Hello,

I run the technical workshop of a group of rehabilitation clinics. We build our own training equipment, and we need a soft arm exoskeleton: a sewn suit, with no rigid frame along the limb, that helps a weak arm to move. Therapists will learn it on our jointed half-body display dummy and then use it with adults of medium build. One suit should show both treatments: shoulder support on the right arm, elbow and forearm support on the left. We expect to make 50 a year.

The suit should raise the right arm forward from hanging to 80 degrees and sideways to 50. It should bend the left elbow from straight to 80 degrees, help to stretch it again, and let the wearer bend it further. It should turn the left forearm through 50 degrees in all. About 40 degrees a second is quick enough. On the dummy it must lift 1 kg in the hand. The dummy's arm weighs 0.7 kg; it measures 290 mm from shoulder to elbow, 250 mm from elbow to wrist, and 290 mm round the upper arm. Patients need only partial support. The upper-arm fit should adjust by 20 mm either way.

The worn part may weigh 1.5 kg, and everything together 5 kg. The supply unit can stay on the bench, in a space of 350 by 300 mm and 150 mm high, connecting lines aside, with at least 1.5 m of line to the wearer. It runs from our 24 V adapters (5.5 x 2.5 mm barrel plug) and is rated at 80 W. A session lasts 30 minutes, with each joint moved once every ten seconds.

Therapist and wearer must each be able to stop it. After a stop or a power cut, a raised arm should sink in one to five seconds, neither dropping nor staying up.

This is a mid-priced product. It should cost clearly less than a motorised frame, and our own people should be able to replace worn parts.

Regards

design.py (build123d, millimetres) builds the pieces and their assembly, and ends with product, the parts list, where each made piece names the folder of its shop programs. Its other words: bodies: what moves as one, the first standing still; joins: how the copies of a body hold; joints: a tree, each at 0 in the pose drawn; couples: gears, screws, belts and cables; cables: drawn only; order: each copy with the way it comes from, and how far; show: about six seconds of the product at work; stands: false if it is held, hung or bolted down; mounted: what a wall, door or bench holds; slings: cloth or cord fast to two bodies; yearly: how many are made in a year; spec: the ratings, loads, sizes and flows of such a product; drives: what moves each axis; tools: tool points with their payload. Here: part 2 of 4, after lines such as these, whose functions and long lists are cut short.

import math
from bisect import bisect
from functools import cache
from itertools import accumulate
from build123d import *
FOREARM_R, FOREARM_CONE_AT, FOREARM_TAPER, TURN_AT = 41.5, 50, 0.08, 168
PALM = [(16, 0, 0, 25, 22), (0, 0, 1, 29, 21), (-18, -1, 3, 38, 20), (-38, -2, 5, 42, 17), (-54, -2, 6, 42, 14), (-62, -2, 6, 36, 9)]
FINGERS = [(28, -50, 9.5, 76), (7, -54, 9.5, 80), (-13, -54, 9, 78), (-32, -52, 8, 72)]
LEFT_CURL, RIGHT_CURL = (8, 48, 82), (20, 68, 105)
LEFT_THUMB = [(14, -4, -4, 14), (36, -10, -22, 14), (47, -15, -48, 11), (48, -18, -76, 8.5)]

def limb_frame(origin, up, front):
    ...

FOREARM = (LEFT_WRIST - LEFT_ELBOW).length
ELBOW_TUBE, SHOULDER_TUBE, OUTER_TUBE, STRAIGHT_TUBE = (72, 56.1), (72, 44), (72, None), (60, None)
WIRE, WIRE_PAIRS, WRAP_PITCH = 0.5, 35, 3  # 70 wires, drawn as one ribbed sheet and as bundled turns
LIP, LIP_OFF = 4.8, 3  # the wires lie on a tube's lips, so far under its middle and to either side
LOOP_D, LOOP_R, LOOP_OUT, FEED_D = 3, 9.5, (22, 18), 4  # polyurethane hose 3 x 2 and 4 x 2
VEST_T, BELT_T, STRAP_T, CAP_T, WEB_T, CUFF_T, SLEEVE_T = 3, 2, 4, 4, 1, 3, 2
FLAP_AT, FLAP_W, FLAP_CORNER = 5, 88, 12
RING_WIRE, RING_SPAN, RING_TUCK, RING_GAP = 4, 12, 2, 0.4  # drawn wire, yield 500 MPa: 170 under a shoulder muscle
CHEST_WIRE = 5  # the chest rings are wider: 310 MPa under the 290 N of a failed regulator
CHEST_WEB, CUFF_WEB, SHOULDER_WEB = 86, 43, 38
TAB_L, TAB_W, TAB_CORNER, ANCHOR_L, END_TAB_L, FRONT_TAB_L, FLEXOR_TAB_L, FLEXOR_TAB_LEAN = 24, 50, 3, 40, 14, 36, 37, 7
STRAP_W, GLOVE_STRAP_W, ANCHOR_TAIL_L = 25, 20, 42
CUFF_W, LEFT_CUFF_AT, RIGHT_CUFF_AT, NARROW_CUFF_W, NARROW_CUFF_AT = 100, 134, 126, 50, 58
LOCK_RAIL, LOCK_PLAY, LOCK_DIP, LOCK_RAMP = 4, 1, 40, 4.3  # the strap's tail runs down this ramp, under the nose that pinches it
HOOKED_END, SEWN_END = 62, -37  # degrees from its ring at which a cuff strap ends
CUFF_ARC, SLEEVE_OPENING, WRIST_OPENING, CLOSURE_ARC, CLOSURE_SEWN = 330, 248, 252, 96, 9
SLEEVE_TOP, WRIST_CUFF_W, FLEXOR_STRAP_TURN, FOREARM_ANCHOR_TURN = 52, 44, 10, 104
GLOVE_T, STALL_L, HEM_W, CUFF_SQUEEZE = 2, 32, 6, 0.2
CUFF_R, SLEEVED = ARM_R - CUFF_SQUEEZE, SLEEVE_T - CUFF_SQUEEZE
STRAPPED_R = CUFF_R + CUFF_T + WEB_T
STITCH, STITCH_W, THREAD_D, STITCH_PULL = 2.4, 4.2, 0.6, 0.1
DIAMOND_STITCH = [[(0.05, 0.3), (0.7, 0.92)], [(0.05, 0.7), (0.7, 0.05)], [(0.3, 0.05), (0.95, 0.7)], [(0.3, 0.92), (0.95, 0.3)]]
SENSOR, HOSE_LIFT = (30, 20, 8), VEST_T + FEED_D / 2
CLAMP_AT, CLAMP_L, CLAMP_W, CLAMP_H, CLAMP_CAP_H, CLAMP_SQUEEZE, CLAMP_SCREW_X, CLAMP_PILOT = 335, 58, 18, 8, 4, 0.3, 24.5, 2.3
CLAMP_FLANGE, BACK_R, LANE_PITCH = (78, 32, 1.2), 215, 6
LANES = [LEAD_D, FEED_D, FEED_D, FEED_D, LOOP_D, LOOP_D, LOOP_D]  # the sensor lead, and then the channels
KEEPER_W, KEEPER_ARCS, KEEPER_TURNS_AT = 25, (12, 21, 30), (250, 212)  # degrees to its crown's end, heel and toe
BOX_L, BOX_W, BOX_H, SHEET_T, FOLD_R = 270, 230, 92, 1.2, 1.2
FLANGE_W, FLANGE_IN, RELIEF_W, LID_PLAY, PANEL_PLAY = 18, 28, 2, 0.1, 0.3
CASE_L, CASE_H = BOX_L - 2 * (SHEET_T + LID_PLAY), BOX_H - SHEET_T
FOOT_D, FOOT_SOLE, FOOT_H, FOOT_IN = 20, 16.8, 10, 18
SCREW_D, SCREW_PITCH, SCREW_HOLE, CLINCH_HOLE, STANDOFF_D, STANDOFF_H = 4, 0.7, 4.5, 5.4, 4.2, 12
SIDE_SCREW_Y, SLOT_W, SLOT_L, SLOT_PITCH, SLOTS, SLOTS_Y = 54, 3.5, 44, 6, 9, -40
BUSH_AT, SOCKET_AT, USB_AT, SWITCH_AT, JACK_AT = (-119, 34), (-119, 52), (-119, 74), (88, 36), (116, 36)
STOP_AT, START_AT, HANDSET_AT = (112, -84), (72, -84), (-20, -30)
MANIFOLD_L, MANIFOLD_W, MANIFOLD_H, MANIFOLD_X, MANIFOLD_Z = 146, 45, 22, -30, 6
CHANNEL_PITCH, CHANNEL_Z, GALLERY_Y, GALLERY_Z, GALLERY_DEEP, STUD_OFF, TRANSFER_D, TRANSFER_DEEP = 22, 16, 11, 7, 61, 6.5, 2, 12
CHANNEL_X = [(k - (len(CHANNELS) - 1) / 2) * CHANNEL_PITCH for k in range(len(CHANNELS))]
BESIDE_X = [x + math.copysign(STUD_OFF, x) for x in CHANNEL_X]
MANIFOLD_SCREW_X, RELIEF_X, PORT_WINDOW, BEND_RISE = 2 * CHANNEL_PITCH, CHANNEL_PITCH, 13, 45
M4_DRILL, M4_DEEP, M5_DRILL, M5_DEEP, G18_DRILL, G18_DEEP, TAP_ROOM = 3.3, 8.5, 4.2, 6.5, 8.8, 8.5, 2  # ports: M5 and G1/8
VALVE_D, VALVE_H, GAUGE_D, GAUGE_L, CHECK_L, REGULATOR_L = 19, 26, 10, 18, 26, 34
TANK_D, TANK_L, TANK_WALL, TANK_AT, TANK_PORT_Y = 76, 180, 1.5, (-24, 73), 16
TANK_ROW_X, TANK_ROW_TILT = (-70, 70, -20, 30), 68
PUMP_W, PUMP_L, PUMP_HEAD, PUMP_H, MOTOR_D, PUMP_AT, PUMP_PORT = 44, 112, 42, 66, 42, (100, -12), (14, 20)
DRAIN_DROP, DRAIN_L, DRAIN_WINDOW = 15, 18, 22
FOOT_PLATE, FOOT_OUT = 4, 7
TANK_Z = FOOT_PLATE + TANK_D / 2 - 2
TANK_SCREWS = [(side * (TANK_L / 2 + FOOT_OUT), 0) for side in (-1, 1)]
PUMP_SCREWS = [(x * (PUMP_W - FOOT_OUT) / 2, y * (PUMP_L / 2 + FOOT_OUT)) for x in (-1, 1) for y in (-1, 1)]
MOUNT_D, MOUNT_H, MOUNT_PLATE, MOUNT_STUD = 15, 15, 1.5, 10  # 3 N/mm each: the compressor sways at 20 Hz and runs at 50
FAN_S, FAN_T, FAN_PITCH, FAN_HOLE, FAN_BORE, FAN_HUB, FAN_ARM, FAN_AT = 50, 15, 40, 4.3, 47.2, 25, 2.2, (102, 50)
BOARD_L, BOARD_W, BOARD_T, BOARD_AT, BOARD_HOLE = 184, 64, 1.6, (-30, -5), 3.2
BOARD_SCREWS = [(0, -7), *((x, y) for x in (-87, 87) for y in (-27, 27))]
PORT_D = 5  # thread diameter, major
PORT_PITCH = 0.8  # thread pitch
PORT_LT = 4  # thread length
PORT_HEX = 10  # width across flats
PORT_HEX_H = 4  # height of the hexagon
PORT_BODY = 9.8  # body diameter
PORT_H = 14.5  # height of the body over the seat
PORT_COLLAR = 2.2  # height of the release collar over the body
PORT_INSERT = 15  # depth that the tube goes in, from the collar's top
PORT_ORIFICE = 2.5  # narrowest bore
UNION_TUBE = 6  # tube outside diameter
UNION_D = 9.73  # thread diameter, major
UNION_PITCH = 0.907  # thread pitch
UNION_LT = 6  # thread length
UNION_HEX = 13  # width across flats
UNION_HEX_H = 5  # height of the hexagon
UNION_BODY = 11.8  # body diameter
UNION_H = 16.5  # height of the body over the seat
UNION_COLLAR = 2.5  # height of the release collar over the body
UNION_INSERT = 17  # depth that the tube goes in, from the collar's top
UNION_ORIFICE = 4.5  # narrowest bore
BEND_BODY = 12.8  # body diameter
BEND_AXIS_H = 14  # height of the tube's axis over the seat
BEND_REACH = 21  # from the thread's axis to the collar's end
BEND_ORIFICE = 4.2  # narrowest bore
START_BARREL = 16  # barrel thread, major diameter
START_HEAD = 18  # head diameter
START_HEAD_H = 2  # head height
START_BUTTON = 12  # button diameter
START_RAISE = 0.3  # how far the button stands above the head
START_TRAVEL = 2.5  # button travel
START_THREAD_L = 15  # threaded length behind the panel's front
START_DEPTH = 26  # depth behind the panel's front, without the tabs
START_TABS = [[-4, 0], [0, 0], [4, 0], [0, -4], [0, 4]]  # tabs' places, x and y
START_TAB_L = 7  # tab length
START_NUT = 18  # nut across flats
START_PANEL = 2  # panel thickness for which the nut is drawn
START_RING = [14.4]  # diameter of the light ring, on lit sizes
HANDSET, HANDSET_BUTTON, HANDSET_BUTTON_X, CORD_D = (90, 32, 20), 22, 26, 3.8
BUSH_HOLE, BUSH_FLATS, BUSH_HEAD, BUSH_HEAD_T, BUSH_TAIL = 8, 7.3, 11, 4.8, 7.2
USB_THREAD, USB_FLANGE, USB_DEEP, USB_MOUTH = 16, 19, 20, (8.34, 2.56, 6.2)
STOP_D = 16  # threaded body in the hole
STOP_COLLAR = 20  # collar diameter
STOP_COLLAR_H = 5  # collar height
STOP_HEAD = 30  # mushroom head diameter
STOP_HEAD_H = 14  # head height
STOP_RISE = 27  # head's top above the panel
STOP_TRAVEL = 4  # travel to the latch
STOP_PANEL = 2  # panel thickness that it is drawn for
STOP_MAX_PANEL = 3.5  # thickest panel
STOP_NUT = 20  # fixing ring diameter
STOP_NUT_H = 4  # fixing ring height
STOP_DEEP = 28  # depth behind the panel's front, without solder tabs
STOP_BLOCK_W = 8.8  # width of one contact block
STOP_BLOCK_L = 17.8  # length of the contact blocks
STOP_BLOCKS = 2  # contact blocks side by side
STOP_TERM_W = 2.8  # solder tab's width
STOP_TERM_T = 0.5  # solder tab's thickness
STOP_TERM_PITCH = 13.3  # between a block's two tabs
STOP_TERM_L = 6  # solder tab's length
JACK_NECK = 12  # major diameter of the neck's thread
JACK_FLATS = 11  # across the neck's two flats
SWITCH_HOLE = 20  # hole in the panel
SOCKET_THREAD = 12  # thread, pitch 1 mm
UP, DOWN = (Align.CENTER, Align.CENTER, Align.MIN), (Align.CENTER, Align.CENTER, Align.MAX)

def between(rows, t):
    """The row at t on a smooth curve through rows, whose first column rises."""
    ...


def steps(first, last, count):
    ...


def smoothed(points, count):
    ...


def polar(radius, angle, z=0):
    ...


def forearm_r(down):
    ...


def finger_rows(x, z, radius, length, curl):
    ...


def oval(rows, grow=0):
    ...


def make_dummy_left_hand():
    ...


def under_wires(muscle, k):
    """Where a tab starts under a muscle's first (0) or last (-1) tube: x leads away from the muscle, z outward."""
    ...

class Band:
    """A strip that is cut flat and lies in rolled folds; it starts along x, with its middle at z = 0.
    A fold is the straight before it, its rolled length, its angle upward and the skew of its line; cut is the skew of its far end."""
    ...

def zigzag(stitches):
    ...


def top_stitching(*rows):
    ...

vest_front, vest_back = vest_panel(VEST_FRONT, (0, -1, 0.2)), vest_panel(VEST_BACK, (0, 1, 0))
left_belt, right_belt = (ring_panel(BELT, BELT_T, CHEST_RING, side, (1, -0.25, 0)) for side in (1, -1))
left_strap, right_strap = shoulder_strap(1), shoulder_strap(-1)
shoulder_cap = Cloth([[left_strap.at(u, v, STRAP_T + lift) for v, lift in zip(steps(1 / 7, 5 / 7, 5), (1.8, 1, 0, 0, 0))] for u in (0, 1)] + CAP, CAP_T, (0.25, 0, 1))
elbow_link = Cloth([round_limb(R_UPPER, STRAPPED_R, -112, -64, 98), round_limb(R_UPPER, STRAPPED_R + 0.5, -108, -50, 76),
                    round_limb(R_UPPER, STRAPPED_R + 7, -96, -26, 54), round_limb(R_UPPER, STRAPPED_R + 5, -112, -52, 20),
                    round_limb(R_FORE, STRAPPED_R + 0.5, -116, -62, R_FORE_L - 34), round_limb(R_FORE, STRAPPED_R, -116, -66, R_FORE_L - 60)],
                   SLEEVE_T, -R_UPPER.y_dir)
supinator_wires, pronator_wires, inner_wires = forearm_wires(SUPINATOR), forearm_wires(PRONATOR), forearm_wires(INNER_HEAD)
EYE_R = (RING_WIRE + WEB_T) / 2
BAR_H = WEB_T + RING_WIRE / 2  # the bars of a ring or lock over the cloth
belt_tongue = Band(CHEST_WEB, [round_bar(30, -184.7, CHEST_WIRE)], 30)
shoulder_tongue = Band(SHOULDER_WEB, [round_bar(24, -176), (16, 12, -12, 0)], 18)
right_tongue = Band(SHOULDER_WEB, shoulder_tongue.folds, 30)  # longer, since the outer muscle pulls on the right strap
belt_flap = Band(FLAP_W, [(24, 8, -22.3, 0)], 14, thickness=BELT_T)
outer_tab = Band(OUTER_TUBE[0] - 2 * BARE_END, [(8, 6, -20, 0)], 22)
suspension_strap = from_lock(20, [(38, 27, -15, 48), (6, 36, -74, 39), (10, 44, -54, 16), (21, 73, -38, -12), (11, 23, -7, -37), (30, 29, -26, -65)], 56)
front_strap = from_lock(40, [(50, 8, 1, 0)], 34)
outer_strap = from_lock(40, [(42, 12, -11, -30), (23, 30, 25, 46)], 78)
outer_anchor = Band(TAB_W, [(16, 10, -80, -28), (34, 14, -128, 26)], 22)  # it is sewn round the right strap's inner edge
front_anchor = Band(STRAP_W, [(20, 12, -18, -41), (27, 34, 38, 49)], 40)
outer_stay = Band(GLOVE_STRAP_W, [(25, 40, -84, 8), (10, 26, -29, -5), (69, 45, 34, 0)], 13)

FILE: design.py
# The extensor's strap lies in a slack pleat: the muscle is spent just as the arm comes straight, and can't force it further
extensor_strap = Band(STRAP_W, [(40, 5, -180, 0), (23, 5, 180, 0), (8, 10, -42, -25), (13, 12, 21, 9)], 28)
supinator_strap = Band(GLOVE_STRAP_W, [(16, 33, -23, -54), (21, 19, -69, -66)], 28)
pronator_strap = Band(GLOVE_STRAP_W, [(27, 39, -27, 68), (2, 13, -38, 68)], 20, cut=35)
inner_strap = Band(GLOVE_STRAP_W, [(106, 9, -4, 20)], 42)


def make_vest_front():
    return vest_front.solid()


def make_vest_back():
    return vest_back.solid()


def make_left_belt():
    return left_belt.solid()


def make_right_belt():
    return right_belt.solid()


def make_left_strap():
    return left_strap.solid()


def make_right_strap():
    return right_strap.solid()


def make_shoulder_cap():
    return shoulder_cap.solid()


def make_suspension_strap():
    return suspension_strap.solid()


def make_extensor_strap():
    return extensor_strap.solid()


def make_front_strap():
    return front_strap.solid()


def make_front_anchor():
    return front_anchor.solid()


def make_outer_strap():
    return outer_strap.solid()


def make_outer_stay():
    return outer_stay.solid()


def make_outer_anchor():
    return outer_anchor.solid()


def make_supinator_strap():
    return supinator_strap.solid()


def make_pronator_strap():
    return pronator_strap.solid()


def make_inner_strap():
    return inner_strap.solid()


def make_elbow_link():
    return elbow_link.solid()


def make_supinator_wires():
    return supinator_wires.solid()


def make_pronator_wires():
    return pronator_wires.solid()


def make_inner_wires():
    return inner_wires.solid()


def make_vest_front_seam():
    return vest_front.seam()


def make_vest_back_seam():
    return vest_back.seam()


def make_left_belt_seam():
    return left_belt.seam()


def make_right_belt_seam():
    return right_belt.seam()


def make_belt_flap_seam():
    with BuildLine() as rim:
        FilletPolyline((1, -FLAP_W / 2), (belt_flap.length, -FLAP_W / 2), (belt_flap.length, FLAP_W / 2), (1, FLAP_W / 2), radius=FLAP_CORNER)
    return zigzag(belt_flap.stitches(rim.wire()))


def make_left_strap_seam():
    return left_strap.seam()


def make_right_strap_seam():
    return right_strap.seam()


def make_shoulder_cap_seam():
    return shoulder_cap.seam()


def crossed(band, start, end):
    half = band.width / 2 - 1.5 * STITCH_W
    return top_stitching(*(band.stitches(Edge.make_line((start, side * half), (end, -side * half)), n * STITCH_PULL) for n, side in ((1, 1), (2, -1))))


def make_belt_flap_quilting():
    return crossed(belt_flap, 2, belt_flap.length - 8)


def make_shoulder_tongue_quilting():
    return crossed(shoulder_tongue, shoulder_tongue.length - 44, shoulder_tongue.length - 2)


def make_tongue_seam():
    return zigzag(shoulder_tongue.stitches(Edge.make_line((shoulder_tongue.length - 46, -STITCH_W / 2), (shoulder_tongue.length, -STITCH_W / 2))))


def make_shoulder_cap_quilting():
    return shoulder_cap.quilting(DIAMOND_STITCH)


def make_elbow_link_seam():
    return elbow_link.seam()


# ---- Webbing, cuffs and rings
def strip_path(turns):
    """The straights of a band that is laid round circles (x, y, radius; positive turns left), each from where it leaves one to where it meets the next."""
    straights = []
    for (x0, y0, r0), (x1, y1, r1) in zip(turns, turns[1:]):
        heading = math.degrees(math.atan2(y1 - y0, x1 - x0) - math.asin((r1 - r0) / math.hypot(x1 - x0, y1 - y0)))
        straights.append((Vector(x0, y0) - polar(r0, heading + 90), Vector(x1, y1) - polar(r1, heading + 90), heading))
    return straights


def strip(turns, width):
    straights = strip_path(turns)
    with BuildPart() as band:
        with BuildSketch():
            with BuildLine():
                for side in (WEB_T / 2, -WEB_T / 2):
                    edges = [(a + polar(side, heading + 90), b + polar(side, heading + 90)) for a, b, heading in straights]
                    for a, b in edges:
                        Line(a, b)
                    for (a, b), (c, _) in zip(edges, edges[1:]):
                        TangentArc(b, c, tangent=b - a)
                for end, heading in (straights[0][::2], straights[-1][1:]):
                    Line(end + polar(WEB_T / 2, heading + 90), end - polar(WEB_T / 2, heading + 90))
            make_face()
        extrude(amount=width / 2, both=True)
    return band.part


# A tab is folded round a bar and sewn down on itself
TAB_TURNS = [(RING_SPAN / 2 + TAB_L, WEB_T / 2, 0), (RING_SPAN / 2, BAR_H, -EYE_R),
             (RING_SPAN / 2 + 7, 1.5 * WEB_T + 4.1, 4), (RING_SPAN / 2 + TAB_L, 1.5 * WEB_T + 0.1, 0)]
CHEST_TAB_TURNS = [TAB_TURNS[0], (RING_SPAN / 2, WEB_T + CHEST_WIRE / 2, -(CHEST_WIRE + WEB_T) / 2),
                   (RING_SPAN / 2 + 8, TAB_TURNS[2][1], 4), TAB_TURNS[3]]
# A cuff strap is sewn round one bar, goes round the cuff, through the ring and back on its hook tape
CUFF_BAR = CUFF_R + CUFF_T + BAR_H + 0.3
LAP_R = STRAPPED_R + WEB_T / 2 + 0.1
STRAP_TURNS = [(*tuple(polar(LAP_R + 0.05, HOOKED_END))[:2], 0), (0, 0, -LAP_R), (CUFF_BAR, RING_SPAN / 2, -EYE_R), (0, 0, STRAPPED_R - WEB_T / 2),
               (CUFF_BAR, -RING_SPAN / 2, -EYE_R), (0, 0, -LAP_R), (*tuple(polar(LAP_R + 0.05, SEWN_END))[:2], 0)]
# A keeper holds hoses and leads to a cuff
KEEPER_HALF = [(*tuple(polar(STRAPPED_R + lift, angle))[:2], radius)
               for angle, lift, radius in zip(KEEPER_ARCS, (FEED_D / 2, BAR_H, WEB_T), (EYE_R, -EYE_R, 0))]
KEEPER_TURNS = [*((x, -y, radius) for x, y, radius in KEEPER_HALF[::-1]), (0, 0, STRAPPED_R + FEED_D + WEB_T / 2 - 0.1), *KEEPER_HALF]


def on_sleeve(top, height, lift, thickness, arc):
    return forearm_r(top) + lift, forearm_r(top + height) + lift, height, thickness, arc


# Wrapped cloth: inner radius at the top and at the bottom, height, thickness, arc
UPPER_CUFF = (CUFF_R, CUFF_R, CUFF_W, CUFF_T, CUFF_ARC)
NARROW_CUFF = (CUFF_R, CUFF_R, NARROW_CUFF_W, CUFF_T, CUFF_ARC)
FOREARM_SLEEVE = on_sleeve(SLEEVE_TOP, TURN_AT - 1 - SLEEVE_TOP, -CUFF_SQUEEZE, SLEEVE_T, CUFF_ARC)
WRIST_CUFF = on_sleeve(TURN_AT + 1, WRIST_CUFF_W, -CUFF_SQUEEZE, SLEEVE_T, CUFF_ARC)
SLEEVE_CLOSURE = on_sleeve(SLEEVE_TOP, FOREARM_SLEEVE[2], SLEEVED, WEB_T, CLOSURE_ARC)  # the supinator's inner head is sewn to it
WRIST_CLOSURE = on_sleeve(TURN_AT + 1 + HEM_W, WRIST_CUFF_W - 2 * HEM_W, SLEEVED, WEB_T, CLOSURE_ARC)
FLEXOR_ANCHOR = (STRAPPED_R, STRAPPED_R, ANCHOR_L, WEB_T, 68)
FLEXOR_TAB = (STRAPPED_R - 2, STRAPPED_R - 2, FLEXOR_TAB_L, WEB_T, 64)
FRONT_TAB = (*[SHOULDER_TUBE[1] - LIP - WIRE - WEB_T] * 2, FRONT_TAB_L, WEB_T, 85)
FLEXOR_STRAP = on_sleeve(SLEEVE_TOP, 60, SLEEVED, WEB_T, 58)  # box-stitched and bar-tacked to the sleeve, since at a bent elbow it is pulled square off it
FOREARM_ANCHOR = on_sleeve(0, 90, SLEEVED, WEB_T, 40)  # stiff, to hold the first tubes above the sleeve against their pull toward the wrist


def curved_tab(muscle, k, tab, lean=0):
    return under_wires(muscle, k) * Pos(WEB_T, 0) * Rot(0, -90 - lean, 0) * Pos(-tab[0] - WEB_T / 2, 0, WEB_T)


def wrap(top_r, bottom_r, height, thickness, arc):
    """Cloth round a limb, downward from z = 0, with its middle at +x."""
    with BuildPart() as cloth:
        with BuildSketch(Plane.XZ.rotated((0, 0, -arc / 2))):
            Polygon((bottom_r, -height), (bottom_r + thickness, -height), (top_r + thickness, 0), (top_r, 0), align=None)
        revolve(revolution_arc=arc)
    return cloth.part


def wire_ring(web, wire=RING_WIRE):
    """An oval loop for webbing of this width; its ends meet inside the webbing's eye."""
    half, bar = web / 2 - RING_TUCK, RING_SPAN / 2
    with BuildPart() as loop:
        with BuildLine(Plane.XZ) as path:
            Line((bar, RING_GAP / 2), (bar, half))
            CenterArc((0, half), bar, 0, 180)
            Line((-bar, half), (-bar, -half))
            CenterArc((0, -half), bar, 180, 180)
            Line((bar, -half), (bar, -RING_GAP / 2))
        with BuildSketch(Plane((bar, 0, RING_GAP / 2))):
            Circle(wire / 2)
        sweep(path=path.wire())
    return loop.part


def stitches_round(radius, z, first, last, inward):
    count = round(radius * math.radians(abs(last - first)) / STITCH)
    return [(polar(radius, a, z), polar(radius, a, z + inward), polar(radius + 1, a, z)) for a in steps(first, last, count)]


def make_chest_tab():
    return strip(CHEST_TAB_TURNS, CHEST_WEB)


def make_shoulder_tab():
    return strip(TAB_TURNS, SHOULDER_WEB)


def make_lock_tab():
    return strip(TAB_TURNS, STRAP_W)


def make_belt_tongue():
    return belt_tongue.solid()


def make_shoulder_tongue():
    return shoulder_tongue.solid()


def make_right_tongue():
    return right_tongue.solid()


def make_belt_flap():
    with BuildPart() as flap:
        add(belt_flap.solid(), clean=False)
        fillet(flap.faces().sort_by(Axis.X)[-1].edges().sort_by(SortBy.LENGTH)[:2], FLAP_CORNER)
    return flap.part


def make_ladder_lock():
    """Its tab is sewn round the first bar; the strap goes round the second, and its tail under the nose."""
    nose = RING_SPAN / 2 + polar(2 * EYE_R, LOCK_DIP).Y + polar(LOCK_RAMP, LOCK_DIP).X
    nose_h = BAR_H + polar(2 * EYE_R, LOCK_DIP).X - polar(LOCK_RAMP, LOCK_DIP).Y
    slot = STRAP_W + LOCK_PLAY
    with BuildPart() as lock:
        with BuildSketch(Plane.XY.offset(slot / 2), Plane.XY.offset(-slot / 2 - LOCK_RAIL)):
            SlotCenterPoint(((nose - RING_SPAN / 2) / 2 + 1, BAR_H + 1.2), (nose + 3, nose_h + 1), RING_WIRE + 2)
        extrude(amount=LOCK_RAIL)
        fillet(lock.faces().sort_by(Axis.Z)[0].edges() + lock.faces().sort_by(Axis.Z)[-1].edges(), 1)
        with BuildSketch():
            with Locations((-RING_SPAN / 2, BAR_H), (RING_SPAN / 2, BAR_H), (nose, nose_h)):
                Circle(RING_WIRE / 2)
            SlotCenterPoint((nose + 3, nose_h + 1.5), (nose + 6, nose_h + 2.5), 2)  # the thumb lifts this to let the strap out
        extrude(amount=slot / 2, both=True)
    return lock.part


def make_clamp_base():
    """Its thin flange is sewn to the vest."""
    length, width, thick = CLAMP_FLANGE
    with BuildPart() as base:
        with BuildSketch(Plane.XY.offset(-CLAMP_H)):
            RectangleRounded(length, width, 6)
        extrude(amount=2 * CLAMP_H)
        with Locations(Pos(0, 0, -BACK_R) * Rot(90, 0, 0)):
            Cylinder(BACK_R + thick, 2 * width, mode=Mode.INTERSECT)
        with BuildSketch():
            RectangleRounded(CLAMP_L, CLAMP_W, 3)
        extrude(amount=CLAMP_H, both=True)
        with Locations(Pos(0, 0, -BACK_R) * Rot(90, 0, 0)):
            Cylinder(BACK_R, 2 * width, mode=Mode.SUBTRACT)
        add(hose_beds(CLAMP_H + CLAMP_SQUEEZE / 2), mode=Mode.SUBTRACT)
        with Locations((0, 0, CLAMP_H)), GridLocations(2 * CLAMP_SCREW_X, 1, 2, 1):
            Hole(CLAMP_PILOT / 2, CLAMP_H - 0.5)
    return base.part


def make_clamp_cap():
    with BuildPart() as cap:
        with BuildSketch():
            RectangleRounded(CLAMP_L, CLAMP_W, 3)
        extrude(amount=CLAMP_CAP_H)
        fillet(cap.faces().sort_by(Axis.Z)[-1].edges(), 1)
        add(hose_beds(-CLAMP_SQUEEZE / 2), mode=Mode.SUBTRACT)
        with GridLocations(2 * CLAMP_SCREW_X, 1, 2, 1):
            Hole(1.7)
    return cap.part


def lane_x(lane):
    return ((len(LANES) - 1) / 2 - lane) * LANE_PITCH


def hose_beds(z):
    with BuildPart() as beds:
        for lane, hose in enumerate(LANES):
            with Locations(Pos(lane_x(lane), 0, z) * Rot(90, 0, 0)):
                Cylinder(hose / 2, CLAMP_W)
    return beds.part


def make_cuff_strap():
    return strip(STRAP_TURNS, CUFF_WEB)


def make_chest_ring():
    return wire_ring(CHEST_WEB, CHEST_WIRE)


def make_shoulder_ring():
    return wire_ring(SHOULDER_WEB)


def make_cuff_ring():
    return wire_ring(CUFF_WEB)


def make_upper_cuff():
    return wrap(*UPPER_CUFF)


def make_narrow_cuff():
    return wrap(*NARROW_CUFF)


def make_forearm_sleeve():
    return wrap(*FOREARM_SLEEVE)


def make_wrist_cuff():
    return wrap(*WRIST_CUFF)


def make_sleeve_closure():
    return wrap(*SLEEVE_CLOSURE)


def make_wrist_closure():
    return wrap(*WRIST_CLOSURE)


def make_hose_keeper():
    return strip(KEEPER_TURNS, KEEPER_W)


def make_flexor_anchor():
    return wrap(*FLEXOR_ANCHOR)


def make_forearm_anchor():
    return wrap(*FOREARM_ANCHOR)


def make_flexor_tab():
    return wrap(*FLEXOR_TAB)


def make_front_tab():
    return wrap(*FRONT_TAB)


def make_flexor_strap():
    return wrap(*FLEXOR_STRAP)


def flat_tab(length, width):
    with BuildPart() as tab:
        with BuildSketch():
            RectangleRounded(length, width, TAB_CORNER)
        extrude(amount=WEB_T)
    return tab.part


def make_extensor_anchor():
    return flat_tab(ANCHOR_L, TAB_W)


def make_extensor_tab():
    return flat_tab(END_TAB_L, TAB_W)


def make_anchor_tail():
    return flat_tab(ANCHOR_TAIL_L, STRAP_W)


def make_outer_tab():
    return outer_tab.solid()


def over_lap(side, z, end):
    """Stitches along a cuff strap's lap, from the ring's bar to where it meets the cuff."""
    (on_cuff, at_bar, heading), lift = strip_path(STRAP_TURNS)[1], WEB_T / 2 - STITCH_PULL
    up, meets = polar(1, heading + 90), math.degrees(math.atan2(on_cuff.Y, on_cuff.X))
    row = [(at_bar + (on_cuff - at_bar) * t, up) for t in steps(0, 1, round((on_cuff - at_bar).length / STITCH))[:-1]]
    row += [(polar(LAP_R, a), polar(1, a)) for a in steps(meets, abs(end), max(round(LAP_R * math.radians(abs(end) - meets) / STITCH), 2))]
    row = [(Vector(spot.X, side * spot.Y, z), Vector(out.X, side * out.Y)) for spot, out in row]
    return [(spot + out * lift, spot + out * lift + Vector(0, 0, 1), spot + out * 2) for spot, out in row]


def make_hooked_lap_seam():
    return zigzag(over_lap(1, -STITCH_W / 2, HOOKED_END))


def make_sewn_lap_seam():
    return zigzag(over_lap(-1, -STITCH_W / 2, SEWN_END))


def make_stitch_row():
    half = CUFF_WEB / 2 - 1.3 * STITCH_W
    return top_stitching([(Vector(0, 0, z), Vector(0, 1, z), Vector(1, 0, z)) for z in (-half, half)])


def make_flexor_tab_seam():
    radius, _, _, _, arc = FLEXOR_TAB
    return top_stitching(stitches_round(radius + WEB_T - STITCH_PULL, 0, 1 - arc / 2, arc / 2 - 1, -1))


def make_thumb_seam():
    return zigzag(stitches_round(THUMB_LOOP_R - STITCH_PULL, STITCH_W / 2, -62, 62, -1))


def make_finger_seam():
    return zigzag([(Vector(0, 0, z), Vector(1, 0, z), Vector(0, 1, z)) for z in steps(0, 3 * STITCH, 5)])


def make_cuff_seam():
    return zigzag(stitches_round(STRAPPED_R, 0, 28, 332, -1))


def make_end_seam():
    half = CUFF_WEB / 2 - 1.3 * STITCH_W
    return zigzag([(Vector(0, 0, z), Vector(0, 1, z), Vector(1, 0, z)) for z in steps(-half, half, round(2 * half / STITCH))])


def make_upper_wrist_seam():
    return zigzag(stitches_round(WRIST_CUFF[0] + SLEEVE_T - 0.1, 0, 2 - CUFF_ARC / 2, CUFF_ARC / 2 - 2, -1))


def make_lower_wrist_seam():
    return zigzag(stitches_round(WRIST_CUFF[1] + SLEEVE_T + 0.1, -WRIST_CUFF_W, 2 - CUFF_ARC / 2, CUFF_ARC / 2 - 2, 1))


THUMB_ROOT, THUMB_JOINT = (Vector(*row[:3]) for row in LEFT_THUMB[:2])
THUMB_LOOP, THUMB_LOOP_R = limb_frame((THUMB_ROOT + THUMB_JOINT) / 2, THUMB_JOINT - THUMB_ROOT, (1, -0.3, 1)), LEFT_THUMB[1][3] + 2 * GLOVE_T


def on_knuckles(x):
    """On the glove's back, where two finger stalls meet."""
    low, high = (Vector(x, y - THREAD_D + STITCH_PULL + (thick + GLOVE_T) * math.sqrt(1 - ((x - middle) / (wide + GLOVE_T)) ** 2), z)
                 for z in (-54, -46) for middle, y, wide, thick in [between(PALM[::-1], z)])
    return limb_frame(low, high - low, (1, 0, 0)).location * Rot(0, 0, -x / 2)


def make_glove():
    """A fingerless work glove, as worn."""
    with BuildPart() as glove:
        add(oval([*PALM[:-1], (PALM[-1][0] - GLOVE_T, *PALM[-1][1:])], GLOVE_T))
        add(oval([(z, *between(PALM[::-1], z)) for z in (14, 4, -6)], 2 * GLOVE_T))  # wristband
        split(bisect_by=Plane.XY.offset(12), keep=Keep.BOTTOM)
        for finger in FINGERS:
            (*root, _), (*joint, radius) = smoothed(finger_rows(*finger, LEFT_CURL), 13)[0:4:3]
            stall = Plane(root, z_dir=Vector(*joint) - Vector(*root))
            with Locations(stall):
                Cylinder(radius + GLOVE_T, STALL_L - 1, align=UP)
            with Locations(stall.offset(STALL_L)):
                Cylinder(radius + GLOVE_T + 0.8, HEM_W, align=DOWN)
        with Locations(THUMB_LOOP):
            Cylinder(THUMB_LOOP_R, 2 * HEM_W, align=UP)
        add(Pos(0, 0, FOREARM) * make_dummy_left_hand(), mode=Mode.SUBTRACT)
    return glove.part


# ---- Supply box
TO_FRONT, TO_BACK, TO_RIGHT, TO_LEFT, TO_FLOOR = Rot(90, 0, 0), Rot(-90, 0, 0), Rot(0, 90, 0), Rot(0, -90, 0), Rot(180, 0, 0)
SIDES = ((-1, TO_LEFT), (1, TO_RIGHT))
BEHIND = Pos(0, 0, -SHEET_T) * TO_FLOOR  # from one face of the sheet to the other
MANIFOLD = Pos(MANIFOLD_X, (MANIFOLD_W - BOX_W) / 2 + SHEET_T, MANIFOLD_Z)
TANK, PUMP, BOARD = Pos(*TANK_AT, SHEET_T), Pos(*PUMP_AT, SHEET_T + MOUNT_H), Pos(*BOARD_AT, STANDOFF_H)
BUSH, SOCKET, USB, SWITCH, JACK = (Pos(x, -BOX_W / 2, z) * TO_FRONT for x, z in (BUSH_AT, SOCKET_AT, USB_AT, SWITCH_AT, JACK_AT))
SENSOR_PLUG = SOCKET * Pos(0, 0, 1 - SHEET_T)
STOP, START, HAND_SWITCH = (Pos(*at, BOX_H) for at in (STOP_AT, START_AT, HANDSET_AT))
GRILLE = Pos(FAN_AT[0], BOX_W / 2, FAN_AT[1]) * TO_BACK
FAN = GRILLE * Pos(0, 0, -SHEET_T - FAN_T)
FAN_CORNERS = GridLocations(FAN_PITCH, FAN_PITCH, 2, 2).locations
PORTS = [MANIFOLD * Pos(x, -MANIFOLD_W / 2, CHANNEL_Z) * TO_FRONT for x in CHANNEL_X]
GAUGES = [MANIFOLD * Pos(x, MANIFOLD_W / 2, CHANNEL_Z) * TO_BACK for x in CHANNEL_X]
FILLS = [MANIFOLD * Pos(x, GALLERY_Y, MANIFOLD_H) for x in BESIDE_X]
VENTS = [MANIFOLD * Pos(x, -GALLERY_Y, MANIFOLD_H) for x in CHANNEL_X]
FILL_TRANSFERS, VENT_TRANSFERS = [(x, GALLERY_Y) for x in CHANNEL_X], [(x, -GALLERY_Y) for x in BESIDE_X]
INLETS, EXHAUSTS = ([MANIFOLD * Pos(side * MANIFOLD_L / 2, y, GALLERY_Z) * turn for side, turn in SIDES] for y in (GALLERY_Y, -GALLERY_Y))
BENDS = [inlet * Rot(0, 0, 90 + side * BEND_RISE) for inlet, (side, _) in zip(INLETS, SIDES)]
BEND_MOUTH = Pos(BEND_REACH, 0, BEND_AXIS_H) * TO_RIGHT
RELIEF_PORTS = [MANIFOLD * Pos(side * RELIEF_X, MANIFOLD_W / 2, GALLERY_Z) * TO_BACK for side, _ in SIDES]
MANIFOLD_TAPS = [MANIFOLD * Pos(side * MANIFOLD_SCREW_X, -MANIFOLD_W / 2, CHANNEL_Z) * TO_FRONT for side, _ in SIDES]
TANK_PORTS = [Pos(TANK_L / 2, TANK_PORT_Y, TANK_Z) * TO_RIGHT, Pos(-TANK_L / 2, 0, TANK_Z - DRAIN_DROP) * TO_LEFT,
              *(Pos(x, 0, TANK_Z) * Rot(TANK_ROW_TILT, 0, 0) * Pos(0, 0, TANK_D / 2 + 2) for x in TANK_ROW_X)]
TANK_IN, TANK_DRAIN, TANK_HIGH, TANK_LOW, TANK_RELIEF, TANK_SWITCH = (TANK * port for port in TANK_PORTS)
PUMP_PORTS = [Pos(side * PUMP_PORT[0], PUMP_L / 2, PUMP_PORT[1]) * TO_BACK for side in (-1, 1)]
PUMP_IN, PUMP_OUT = (PUMP * port for port in PUMP_PORTS)
# Where a screw or stud enters the case's sheet, with a clinch nut behind it
TANK_SEATS = [TANK * Pos(*at) for at in TANK_SCREWS]
MOUNTS = [PUMP * Pos(*at, -MOUNT_H) for at in PUMP_SCREWS]
SIDE_SEATS = [Pos(side * CASE_L / 2, y, FLANGE_W / 2 + 1) * turn for side, turn in SIDES for y in (-SIDE_SCREW_Y, SIDE_SCREW_Y)]
TOP_SEATS = [Pos(0, side * ((BOX_W - FLANGE_W) / 2 - 1), CASE_H) for side in (-1, 1)]
CLINCHED = TANK_SEATS + MOUNTS + SIDE_SEATS + TOP_SEATS
SHORT_SCREWS = [seat * Pos(0, 0, grip) for seats, grip in ((MANIFOLD_TAPS, SHEET_T), (TANK_SEATS, FOOT_PLATE), (TOP_SEATS, SHEET_T),
                                                           (SIDE_SEATS, SHEET_T + LID_PLAY)) for seat in seats]

STANDOFFS = [BOARD * Pos(*at, -STANDOFF_H) for at in BOARD_SCREWS]


def folded(plane, length, *half):
    """A symmetric section of sheet; half gives the corners of its middle line on one side."""
    with BuildPart() as sheet:
        with BuildSketch(plane):
            with BuildLine():
                FilletPolyline(*[(-x, z) for x, z in half[::-1]], *half, radius=FOLD_R + SHEET_T / 2)
            trace(line_width=SHEET_T)
        extrude(amount=length / 2, both=True)
    return sheet.part


def make_case():
    """A tray: floor, front and back wall with their lips, and a flange along each side."""
    wall, floor, side = (BOX_W - SHEET_T) / 2, SHEET_T / 2, (CASE_L - SHEET_T) / 2
    flange_l, notch = BOX_W - 2 * FLANGE_IN, FOLD_R + 2 * SHEET_T
    with BuildPart() as case:
        add(folded(Plane.YZ, CASE_L, (wall, floor), (wall, CASE_H - floor), (BOX_W / 2 - FLANGE_W, CASE_H - floor)))
        with GridLocations(CASE_L, 1, 2, 1):
            Box(2 * notch, flange_l + 2 * RELIEF_W, 2 * notch, mode=Mode.SUBTRACT)
            with Locations((0, 0, CASE_H)):
                Box(2 * notch, BOX_W, 2 * notch, mode=Mode.SUBTRACT)  # room for the lid's bends
        add(folded(Plane.XZ, flange_l, (side, floor), (side, FLANGE_W)))
        holes = [(CLINCHED, CLINCH_HOLE), (STANDOFFS, STANDOFF_D), (PORTS, PORT_WINDOW), ([SWITCH], SWITCH_HOLE), ([USB], USB_THREAD + PANEL_PLAY),
                 ([SOCKET], SOCKET_THREAD + PANEL_PLAY), (MANIFOLD_TAPS + [GRILLE * corner for corner in FAN_CORNERS], SCREW_HOLE)]
        for places, hole in holes:
            with Locations(*places):
                Cylinder(hole / 2, 3 * SHEET_T, mode=Mode.SUBTRACT)
        for place, hole, flats in ((JACK, JACK_NECK + PANEL_PLAY, JACK_FLATS + PANEL_PLAY), (BUSH, BUSH_HOLE, BUSH_FLATS)):
            with BuildSketch(Plane(place)):
                Circle(hole / 2)
                Rectangle(2 * hole, flats, mode=Mode.INTERSECT)
            extrude(amount=-SHEET_T, mode=Mode.SUBTRACT)
        with BuildSketch(Plane(GRILLE)):
            for x in range(-3 * SLOT_PITCH, 4 * SLOT_PITCH, SLOT_PITCH):
                with Locations((x, 0)):
                    SlotOverall(round(math.sqrt(FAN_BORE ** 2 - 4 * x ** 2)), SLOT_W, rotation=90)
        extrude(amount=-SHEET_T, mode=Mode.SUBTRACT)
    return case.part


def make_lid():
    side = (BOX_L - SHEET_T) / 2
    with BuildPart() as lid:
        add(folded(Plane.XZ, BOX_W, (side, BOX_H - SHEET_T / 2), (side, 0)))
        for places, hole in ((SIDE_SEATS + TOP_SEATS, SCREW_HOLE), ([STOP], STOP_D + PANEL_PLAY), ([START], START_BARREL + PANEL_PLAY)):
            with Locations(*places):
                Cylinder(hole / 2, 3 * SHEET_T, mode=Mode.SUBTRACT)
        with Locations(TANK_DRAIN):
            Cylinder(DRAIN_WINDOW / 2, 2 * DRAIN_L, align=UP, mode=Mode.SUBTRACT)
        with BuildSketch(Plane.YZ):
            with Locations((SLOTS_Y, BOX_H / 2)), GridLocations(1.5 * SLOT_PITCH, 1, SLOTS, 1):
                SlotOverall(SLOT_L, SLOT_W, rotation=90)  # the fan's air leaves past compressor and valves, with that of the exhausts
        extrude(amount=BOX_L, both=True, mode=Mode.SUBTRACT)
    return lid.part


def make_manifold():
    """Each half has its own pressure gallery at the back and exhaust gallery at the front; its three channels cross above both.
    A fill valve's stud opens into the pressure gallery, a vent valve's into the channel."""
    local = MANIFOLD.inverse()
    holes = [(INLETS + EXHAUSTS, G18_DRILL, UNION_D, G18_DEEP, GALLERY_DEEP), (RELIEF_PORTS, G18_DRILL, UNION_D, G18_DEEP, MANIFOLD_W / 2 - GALLERY_Y + 1),
             (PORTS + GAUGES, M5_DRILL, PORT_D, M5_DEEP, MANIFOLD_W / 2), (FILLS, M5_DRILL, PORT_D, M5_DEEP, MANIFOLD_H - GALLERY_Z),
             (VENTS, M5_DRILL, PORT_D, M5_DEEP, M5_DEEP + TAP_ROOM), (MANIFOLD_TAPS, M4_DRILL, SCREW_D, M4_DEEP, M4_DEEP + TAP_ROOM)]
    with BuildPart() as block:
        Box(MANIFOLD_L, MANIFOLD_W, MANIFOLD_H, align=UP)
        for places, drill, thread_d, thread_deep, deep in holes:
            with Locations(*[local * place for place in places]):
                CounterBoreHole(drill / 2, thread_d / 2, thread_deep, deep)
        for transfers, deep in ((FILL_TRANSFERS, MANIFOLD_H - CHANNEL_Z), (VENT_TRANSFERS, TRANSFER_DEEP)):
            with Locations(*[(*at, MANIFOLD_H) for at in transfers]):
                Hole(TRANSFER_D / 2, deep)
    return block.part


def make_control_board():
    with BuildPart() as board:
        with BuildSketch():
            Rectangle(BOARD_L, BOARD_W)
            with Locations(*BOARD_SCREWS):
                Circle(BOARD_HOLE / 2, mode=Mode.SUBTRACT)
        extrude(amount=BOARD_T)
    return board.part


def screw_in_unit(thread, stud, diameter, length, bore, flats=None):
    """A bought valve or sensor that seats on z = 0 and screws in by its hollow stud."""
    with BuildPart() as unit:
        Cylinder(diameter / 2, length, align=UP)
        Cylinder(thread / 2, stud, align=DOWN)
        chamfer([unit.edges().filter_by(GeomType.CIRCLE).sort_by(Axis.Z)[k] for k in (0, -1)], 0.5)
        if flats:
            with BuildSketch():
                RegularPolygon(flats / 2, 6, major_radius=False)
            extrude(amount=5)
        with Locations((0, 0, -stud)):
            Cylinder(bore / 2, stud + length / 3, align=UP, mode=Mode.SUBTRACT)
    return unit.part


def hose_unit(diameter, length):
    with BuildPart() as unit:
        add(screw_in_unit(UNION_D, UNION_LT, diameter, length, UNION_ORIFICE, diameter + 1))
        with Locations((0, 0, length)):
            CounterBoreHole(UNION_ORIFICE / 2, UNION_TUBE / 2 + 0.1, UNION_INSERT, length)
    return unit.part


def make_valve():
    """In through the stud, out through the ring groove in its seat."""
    with BuildPart() as valve:
        add(screw_in_unit(PORT_D, PORT_LT, VALVE_D, VALVE_H, TRANSFER_D))
        with BuildSketch():
            Circle(STUD_OFF + 1.3)
            Circle(STUD_OFF - 1.3, mode=Mode.SUBTRACT)
        extrude(amount=5, mode=Mode.SUBTRACT)
        with Locations((0, 0, 3.5)):
            Box(2 * STUD_OFF, 2.4, 2.4, mode=Mode.SUBTRACT)
        with Locations((0, 0, VALVE_H)):
            Box(8, 6, 4, align=UP)
    return valve.part


def make_pressure_sensor():
    return screw_in_unit(PORT_D, PORT_LT, GAUGE_D, GAUGE_L, TRANSFER_D, GAUGE_D + 1)


def make_relief_valve():
    return screw_in_unit(UNION_D, UNION_LT, 12, 22, UNION_ORIFICE, UNION_HEX)


def make_drain_valve():
    return screw_in_unit(UNION_D, UNION_LT, 10, DRAIN_L, UNION_ORIFICE, UNION_HEX)


def make_silencer():
    return screw_in_unit(UNION_D, UNION_LT, 11, 17, UNION_ORIFICE, UNION_HEX)


def make_intake_filter():
    return screw_in_unit(UNION_D, UNION_LT, 17, 20, UNION_ORIFICE)


def make_pressure_switch():
    return screw_in_unit(UNION_D, UNION_LT, 16, 24, UNION_ORIFICE, 17)


def make_check_valve():
    return hose_unit(13, CHECK_L)


def make_regulator():
    return hose_unit(17, REGULATOR_L)


def foot_plate(screws):
    with BuildPart() as plate:
        with BuildSketch():
            RectangleRounded(*(2 * (reach + FOOT_OUT) for reach in screws[-1]), FOOT_OUT - 1)
            with Locations(*screws):
                Circle(SCREW_HOLE / 2, mode=Mode.SUBTRACT)
        extrude(amount=FOOT_PLATE)
    return plate.part


def make_tank():
    def vessel(inset):
        with BuildPart() as body:
            with Locations(Pos(0, 0, TANK_Z) * TO_RIGHT):
                Cylinder(TANK_D / 2 - inset, TANK_L - 2 * inset)
            fillet(body.edges().filter_by(GeomType.CIRCLE), 10 - inset)
        return body.part

    with BuildPart() as tank:
        add([vessel(0), foot_plate(TANK_SCREWS)])
        add(vessel(TANK_WALL), mode=Mode.SUBTRACT)
        with Locations(*TANK_PORTS):
            Cylinder(9, G18_DEEP, align=DOWN)
            Cylinder(UNION_D / 2, G18_DEEP, align=DOWN, mode=Mode.SUBTRACT)
    return tank.part


def make_compressor():
    with BuildPart() as pump:
        add(foot_plate(PUMP_SCREWS))
        with Locations((0, (PUMP_L - PUMP_HEAD) / 2)):
            Box(PUMP_W, PUMP_HEAD, PUMP_H - 20, align=UP)
            Cylinder(12, PUMP_H, align=UP)
            with Locations(*[(0, 0, z) for z in range(PUMP_H, PUMP_H - 20, -5)]):
                Cylinder(PUMP_HEAD / 2 - 2, 2, align=DOWN)
        with Locations(Pos(0, -PUMP_L / 2, FOOT_PLATE + MOTOR_D / 2 - 2) * TO_BACK):
            Cylinder(MOTOR_D / 2, PUMP_L - PUMP_HEAD, align=UP)
        with Locations(*PUMP_PORTS):
            Cylinder(UNION_D / 2, G18_DEEP, align=DOWN, mode=Mode.SUBTRACT)
    return pump.part


def make_motion_sensor():
    with BuildPart() as sensor:
        Box(*SENSOR, align=UP)
        fillet(sensor.edges().filter_by(Axis.Z), 4)
        fillet(sensor.faces().sort_by(Axis.Z)[-1].edges(), 1.5)
    return sensor.part


def screw(diameter, length, head, head_h, key):
    with BuildPart() as part:
        Cylinder(head / 2, head_h, align=UP)
        fillet(part.edges().sort_by(Axis.Z)[-1], 0.6 * head_h)
        Cylinder(diameter / 2, length, align=DOWN)
        with BuildSketch(Plane.XY.offset(head_h)):
            RegularPolygon(key / 2, 6, major_radius=False)
        extrude(amount=-head_h / 2, mode=Mode.SUBTRACT)
    return part.part


def make_long_screw():
    return screw(SCREW_D, 25, 7.6, 2.2, 2.5)


def make_short_screw():
    return screw(SCREW_D, 8, 7.6, 2.2, 2.5)


def make_board_screw():
    return screw(3, 6, 5.7, 1.65, 2)


def make_clamp_screw():
    return screw(2.9, 9.5, 5.5, 2.4, 2)


def make_lock_nut():
    with BuildPart() as nut:
        with BuildSketch():
            RegularPolygon(3.5, 6, major_radius=False)
        extrude(amount=3.2)
        Cylinder(3.3, 5, align=UP)
        Hole(SCREW_D / 2)
    return nut.part


def make_clinch_nut():
    with BuildPart() as nut:
        Cylinder(3.95, 2, align=UP)
        Cylinder(CLINCH_HOLE / 2, 0.9, align=DOWN)
        Hole(SCREW_D / 2)
    return nut.part


def make_standoff():
    with BuildPart() as standoff:
        Cylinder(STANDOFF_D / 2, STANDOFF_H, align=UP)
        Hole(1.5)
    return standoff.part


def make_foot():
    with BuildPart() as foot:
        Cone(FOOT_SOLE / 2, FOOT_D / 2, FOOT_H, align=DOWN)
    return foot.part


def make_mount_plate():
    with BuildPart() as plate:
        Cylinder(MOUNT_D / 2 - 0.3, MOUNT_PLATE, align=UP)
        Cylinder(SCREW_D / 2, MOUNT_STUD, align=DOWN)
        chamfer(plate.faces().sort_by(Axis.Z)[0].edges(), 0.5)
    return plate.part


def make_mount_rubber():
    with BuildPart() as rubber:
        with Locations((0, 0, MOUNT_H / 2)):
            Cylinder(MOUNT_D / 2, MOUNT_H - 2 * MOUNT_PLATE)
    return rubber.part


def make_fan_frame():
    """It blows toward -z."""
    with BuildPart() as frame:
        with BuildSketch():
            RectangleRounded(FAN_S, FAN_S, 4)
            Circle(FAN_BORE / 2, mode=Mode.SUBTRACT)
            with Locations(*FAN_CORNERS):
                Circle(FAN_HOLE / 2, mode=Mode.SUBTRACT)
        extrude(amount=FAN_T)
        Cylinder(FAN_HUB / 2, FAN_ARM, align=UP)
        with PolarLocations((FAN_BORE + FAN_HUB) / 4, 3, start_angle=-90):
            Box((FAN_BORE - FAN_HUB) / 2 + 1, 4, FAN_ARM, align=UP)
    return frame.part


def make_fan_rotor():
    with BuildPart() as rotor:
        with Locations((0, 0, (FAN_T + FAN_ARM - 1) / 2)):
            Cylinder(FAN_HUB / 2 - 0.5, FAN_T - FAN_ARM - 1)
            with PolarLocations((FAN_BORE + FAN_HUB) / 4 - 2, 7):
                Box((FAN_BORE - FAN_HUB) / 2 + 1, 13, 0.8, rotation=(40, 0, 0))
    return rotor.part


def port_body(hose):
    with BuildPart() as body:
        Cylinder(PORT_BODY / 2, PORT_H, align=UP)
        chamfer(body.faces().sort_by(Axis.Z)[-1].edges(), 0.6)
        with BuildSketch():
            RegularPolygon(PORT_HEX / 2, 6, major_radius=False)
        extrude(amount=PORT_HEX_H)
        Cylinder(PORT_D / 2, PORT_LT, align=DOWN)
        chamfer(body.faces().sort_by(Axis.Z)[0].edges(), PORT_PITCH * 0.6)
        Cylinder(PORT_ORIFICE / 2, 2 * PORT_H + 2 * PORT_LT, mode=Mode.SUBTRACT)
        with Locations((0, 0, PORT_H)):
            Cylinder(hose / 2 + 0.1, PORT_INSERT - PORT_COLLAR, align=DOWN, mode=Mode.SUBTRACT)  # the tube stops here
            Cylinder(hose / 2 + 1, 6, align=DOWN, mode=Mode.SUBTRACT)  # room for the collar's sleeve
    return body.part


def port_collar(hose):
    with BuildPart() as collar:
        with Locations((0, 0, PORT_H - 4.5)):
            Cylinder(hose / 2 + 0.95, 4.5 + PORT_COLLAR, align=UP)
        with Locations((0, 0, PORT_H + 1.1)):
            Cylinder(hose / 2 + 2, PORT_COLLAR - 1.1, align=UP)
        chamfer(collar.faces().sort_by(Axis.Z)[-1].edges(), 0.3)
        with Locations((0, 0, PORT_H)):
            Cylinder(hose / 2 + 0.1, 20, mode=Mode.SUBTRACT)
    return collar.part


def make_port_body():
    return port_body(FEED_D)


def make_port_collar():
    return port_collar(FEED_D)


def make_small_port_body():
    return port_body(LOOP_D)


def make_small_port_collar():
    return port_collar(LOOP_D)


def make_bend_stud():
    with BuildPart() as stud:
        with BuildSketch():
            RegularPolygon(UNION_HEX / 2, 6, major_radius=False)
        extrude(amount=UNION_HEX_H)
        Cylinder(UNION_D / 2, UNION_LT, align=DOWN)
        chamfer(stud.faces().sort_by(Axis.Z)[0].edges(), UNION_PITCH * 0.6)
        Cylinder(BEND_ORIFICE / 2 + 1, UNION_HEX_H + 4, align=UP)  # the body swivels on this
        Cylinder(BEND_ORIFICE / 2, 80, mode=Mode.SUBTRACT)
    return stud.part


def make_bend_body():
    with BuildPart() as body:
        with Locations((0, 0, UNION_HEX_H + 0.1)):
            Cylinder(BEND_BODY / 2, BEND_AXIS_H - UNION_HEX_H - 0.1, align=UP)
        with Locations(Pos(0, 0, BEND_AXIS_H) * TO_RIGHT):
            Cylinder(BEND_BODY / 2, BEND_REACH - UNION_COLLAR, align=UP)
            Sphere(BEND_BODY / 2)
        chamfer(body.faces().sort_by(Axis.X)[-1].edges(), 0.6)
        with Locations((0, 0, UNION_HEX_H)):
            Cylinder(BEND_ORIFICE / 2 + 1.05, 4.1, align=UP, mode=Mode.SUBTRACT)
            Cylinder(BEND_ORIFICE / 2, BEND_AXIS_H - UNION_HEX_H, align=UP, mode=Mode.SUBTRACT)
        with Locations(Pos(0, 0, BEND_AXIS_H) * TO_RIGHT):
            Cylinder(BEND_ORIFICE / 2, BEND_REACH, align=UP, mode=Mode.SUBTRACT)
        with Locations(Pos(BEND_REACH - UNION_INSERT, 0, BEND_AXIS_H) * TO_RIGHT):
            Cylinder(UNION_TUBE / 2 + 0.1, UNION_INSERT, align=UP, mode=Mode.SUBTRACT)  # the tube stops here
        with Locations(Pos(BEND_REACH - UNION_COLLAR - 6, 0, BEND_AXIS_H) * TO_RIGHT):
            Cylinder(UNION_TUBE / 2 + 1, 6, align=UP, mode=Mode.SUBTRACT)  # room for the collar's sleeve
    return body.part


def make_bend_collar():
    x = BEND_REACH - UNION_COLLAR
    with BuildPart() as collar:
        with Locations(Pos(x - 4.5, 0, BEND_AXIS_H) * TO_RIGHT):
            Cylinder(UNION_TUBE / 2 + 0.95, 4.5 + UNION_COLLAR, align=UP)
        with Locations(Pos(x + 1.1, 0, BEND_AXIS_H) * TO_RIGHT):
            Cylinder(UNION_TUBE / 2 + 2, UNION_COLLAR - 1.1, align=UP)
        chamfer(collar.faces().sort_by(Axis.X)[-1].edges(), 0.3)
        with Locations(Pos(x, 0, BEND_AXIS_H) * TO_RIGHT):
            Cylinder(UNION_TUBE / 2 + 0.1, 20, mode=Mode.SUBTRACT)
    return collar.part


def make_start_body():
    with BuildPart() as body:
        with Locations((0, 0, START_HEAD_H / 2)):
            Cylinder(START_HEAD / 2, START_HEAD_H)
        chamfer(body.edges().sort_by(Axis.Z)[-1], 0.8)
        with Locations((0, 0, -START_THREAD_L / 2)):
            Cylinder(START_BARREL / 2, START_THREAD_L)
        with Locations((0, 0, -START_DEPTH / 2)):
            Cylinder(START_BARREL / 2 - 1, START_DEPTH)  # plastic switch block
        with Locations(*[(x, y, -START_DEPTH - START_TAB_L / 2) for x, y in START_TABS]):
            Box(0.5, 2.2 if START_BARREL < 14 else 2.8, START_TAB_L)
        with Locations(*[Location((x, y, -START_DEPTH - START_TAB_L + 2), (0, 90, 0)) for x, y in START_TABS]):
            Cylinder(0.6, 1, mode=Mode.SUBTRACT)
        for ring in START_RING:  # light ring round the button
            with Locations((0, 0, START_HEAD_H)):
                Cylinder(ring / 2, 0.5, mode=Mode.SUBTRACT)
        with Locations((0, 0, START_HEAD_H - 2.6 - START_TRAVEL)):
            Cylinder(START_BUTTON / 2 + 0.1, 9, align=UP, mode=Mode.SUBTRACT)
    return body.part


def make_start_button():
    with BuildPart() as button:
        with Locations((0, 0, START_HEAD_H - 2.5)):
            Cylinder(START_BUTTON / 2, 2.5 + START_RAISE, align=UP)
            Cylinder(START_BUTTON / 4, START_TRAVEL + 0.1, align=DOWN)  # its plunger stands on the switch
        fillet(button.edges().sort_by(Axis.Z)[-1], 0.25)
    return button.part


def make_start_nut():
    with BuildPart() as nut:
        with BuildSketch(Plane.XY.offset(-START_PANEL)):
            RegularPolygon(START_NUT / 2, 6, major_radius=False)
            Circle(START_BARREL / 2 + 0.04, mode=Mode.SUBTRACT)
        extrude(amount=-3)
    return nut.part


def make_usb_socket():
    wide, high, deep = USB_MOUTH
    with BuildPart() as socket:
        Cylinder(USB_FLANGE / 2, 2, align=UP)
        chamfer(socket.edges().sort_by(Axis.Z)[-1], 0.6)
        Cylinder(USB_THREAD / 2, USB_DEEP, align=DOWN)
        with BuildSketch(socket.faces().sort_by(Axis.Z)[-1]):
            SlotOverall(wide, high)
            Rectangle(6.7, 0.7, mode=Mode.SUBTRACT)  # the tongue
        extrude(amount=-deep, mode=Mode.SUBTRACT)
    return socket.part


def make_hand_switch_grip():
    with BuildPart() as grip:
        Box(*HANDSET, align=UP)
        fillet(grip.edges().filter_by(Axis.Z), 13)
        fillet(grip.faces().filter_by(Axis.Z).edges(), 4)
        with Locations((HANDSET_BUTTON_X, 0, HANDSET[2])):
            Cylinder(HANDSET_BUTTON / 2 + 0.1, 6, align=DOWN, mode=Mode.SUBTRACT)
    return grip.part


def make_hand_switch_button():
    with BuildPart() as button:
        with Locations((HANDSET_BUTTON_X, 0, HANDSET[2])):
            Cylinder(HANDSET_BUTTON / 2, 8)
        fillet(button.edges().sort_by(Axis.Z)[-1], 2)
    return button.part


def make_cord_bush():
    with BuildPart() as bush:
        Cylinder(BUSH_HOLE / 2 - 0.1, SHEET_T + 0.1, align=DOWN)
        with Locations((0, 0, -BUSH_TAIL)):
            Cone(BUSH_HOLE / 2 - 0.9, BUSH_HOLE / 2 + 0.5, BUSH_TAIL - SHEET_T - 0.1, align=UP)  # snaps behind the wall
        Box(2 * BUSH_HOLE, BUSH_FLATS - 0.2, 2 * BUSH_TAIL, mode=Mode.INTERSECT)
        Box(2 * BUSH_HOLE, 0.3, 2 * BUSH_TAIL, mode=Mode.SUBTRACT)  # its halves close on the cord
        Cylinder(BUSH_HEAD / 2, BUSH_HEAD_T, align=UP)
        fillet(bush.faces().sort_by(Axis.Z)[-1].edges(), 0.8)
        Hole(CORD_D / 2)
    return bush.part


def make_union_body():
    up, down = (Align.CENTER, Align.CENTER, Align.MIN), (Align.CENTER, Align.CENTER, Align.MAX)
    with BuildPart() as body:
        Cylinder(UNION_BODY / 2, UNION_H, align=up)
        chamfer(body.faces().sort_by(Axis.Z)[-1].edges(), 0.6)
        with BuildSketch():
            RegularPolygon(UNION_HEX / 2, 6, major_radius=False)
        extrude(amount=UNION_HEX_H)
        Cylinder(UNION_D / 2, UNION_LT, align=down)
        chamfer(body.faces().sort_by(Axis.Z)[0].edges(), UNION_PITCH * 0.6)
        Cylinder(UNION_ORIFICE / 2, 2 * UNION_H + 2 * UNION_LT, mode=Mode.SUBTRACT)
        with Locations((0, 0, UNION_H)):
            Cylinder(UNION_TUBE / 2 + 0.1, UNION_INSERT - UNION_COLLAR, align=down, mode=Mode.SUBTRACT)  # the tube stops here
            Cylinder(UNION_TUBE / 2 + 1, 6, align=down, mode=Mode.SUBTRACT)  # room for the collar's sleeve
    return body.part


def make_union_collar():
    up = (Align.CENTER, Align.CENTER, Align.MIN)
    with BuildPart() as collar:
        with Locations((0, 0, UNION_H - 4.5)):
            Cylinder(UNION_TUBE / 2 + 0.95, 4.5 + UNION_COLLAR, align=up)
        with Locations((0, 0, UNION_H + 1.1)):
            Cylinder(UNION_TUBE / 2 + 2, UNION_COLLAR - 1.1, align=up)
        chamfer(collar.faces().sort_by(Axis.Z)[-1].edges(), 0.3)
        with Locations((0, 0, UNION_H)):
            Cylinder(UNION_TUBE / 2 + 0.1, 20, mode=Mode.SUBTRACT)
    return collar.part


def make_stop_body():
    with BuildPart() as body:
        Cylinder(STOP_COLLAR / 2, STOP_COLLAR_H, align=UP)
        fillet(body.edges().group_by(Axis.Z)[-1], 1.2)
        Cylinder(STOP_D / 2, STOP_MAX_PANEL + STOP_NUT_H + 2, rotation=(180, 0, 0), align=UP)
        with Locations((0, 0, STOP_COLLAR_H)):
            Cylinder(0.41 * STOP_D + 0.15, 2 * STOP_TRAVEL + 2, mode=Mode.SUBTRACT)  # the head's stem slides here
    return body.part


def make_stop_head():
    with BuildPart() as head:
        with Locations((0, 0, STOP_RISE - STOP_HEAD_H / 2)):
            Cylinder(STOP_HEAD / 2, STOP_HEAD_H)
        fillet(head.edges().group_by(Axis.Z)[-1], 0.5 * STOP_HEAD_H)
        fillet(head.edges().group_by(Axis.Z)[0], 1.5)
        with Locations((0, 0, STOP_COLLAR_H - 0.8)):
            Cylinder(0.41 * STOP_D, STOP_RISE - STOP_COLLAR_H - 2, align=UP)
        with BuildSketch(Plane.XY.offset(STOP_RISE)):  # arrows that show the way to turn
            for a in (0, 120, 240):
                SlotArc(CenterArc((0, 0), 0.19 * STOP_HEAD, a, 60), 0.035 * STOP_HEAD)
                with Locations(Pos(polar(0.19 * STOP_HEAD, a)) * Rot(0, 0, a + 30)):
                    RegularPolygon(0.07 * STOP_HEAD, 3)
        extrude(amount=-0.7, mode=Mode.SUBTRACT)
    return head.part


def make_stop_nut():
    with BuildPart() as nut:
        with Locations((0, 0, -STOP_PANEL - STOP_NUT_H / 2)):
            Cylinder(STOP_NUT / 2, STOP_NUT_H)
            with PolarLocations(STOP_NUT / 2, 12):
                Cylinder(0.05 * STOP_NUT, STOP_NUT_H, mode=Mode.SUBTRACT)
            Cylinder(STOP_D / 2, STOP_NUT_H, mode=Mode.SUBTRACT)
    return nut.part


def make_stop_contacts():
    top = -STOP_MAX_PANEL - STOP_NUT_H - 2
    with BuildPart() as contacts:
        with Locations((0, 0, top - 3)):
            Box(STOP_COLLAR, STOP_COLLAR, 6)  # coupling on the body's end
        fillet(contacts.edges().filter_by(Axis.Z), 2)
        with Locations((0, 0, (top - 6 - STOP_DEEP) / 2)):
            with GridLocations(STOP_BLOCK_W, 0, STOP_BLOCKS, 1):
                Box(STOP_BLOCK_W - 0.3, STOP_BLOCK_L, STOP_DEEP + top - 6)
        with Locations((0, 0, -STOP_DEEP - STOP_TERM_L / 2)):
            with GridLocations(STOP_BLOCK_W, STOP_TERM_PITCH, STOP_BLOCKS, 2):
                Box(STOP_TERM_W, STOP_TERM_T, STOP_TERM_L)
    return contacts.part
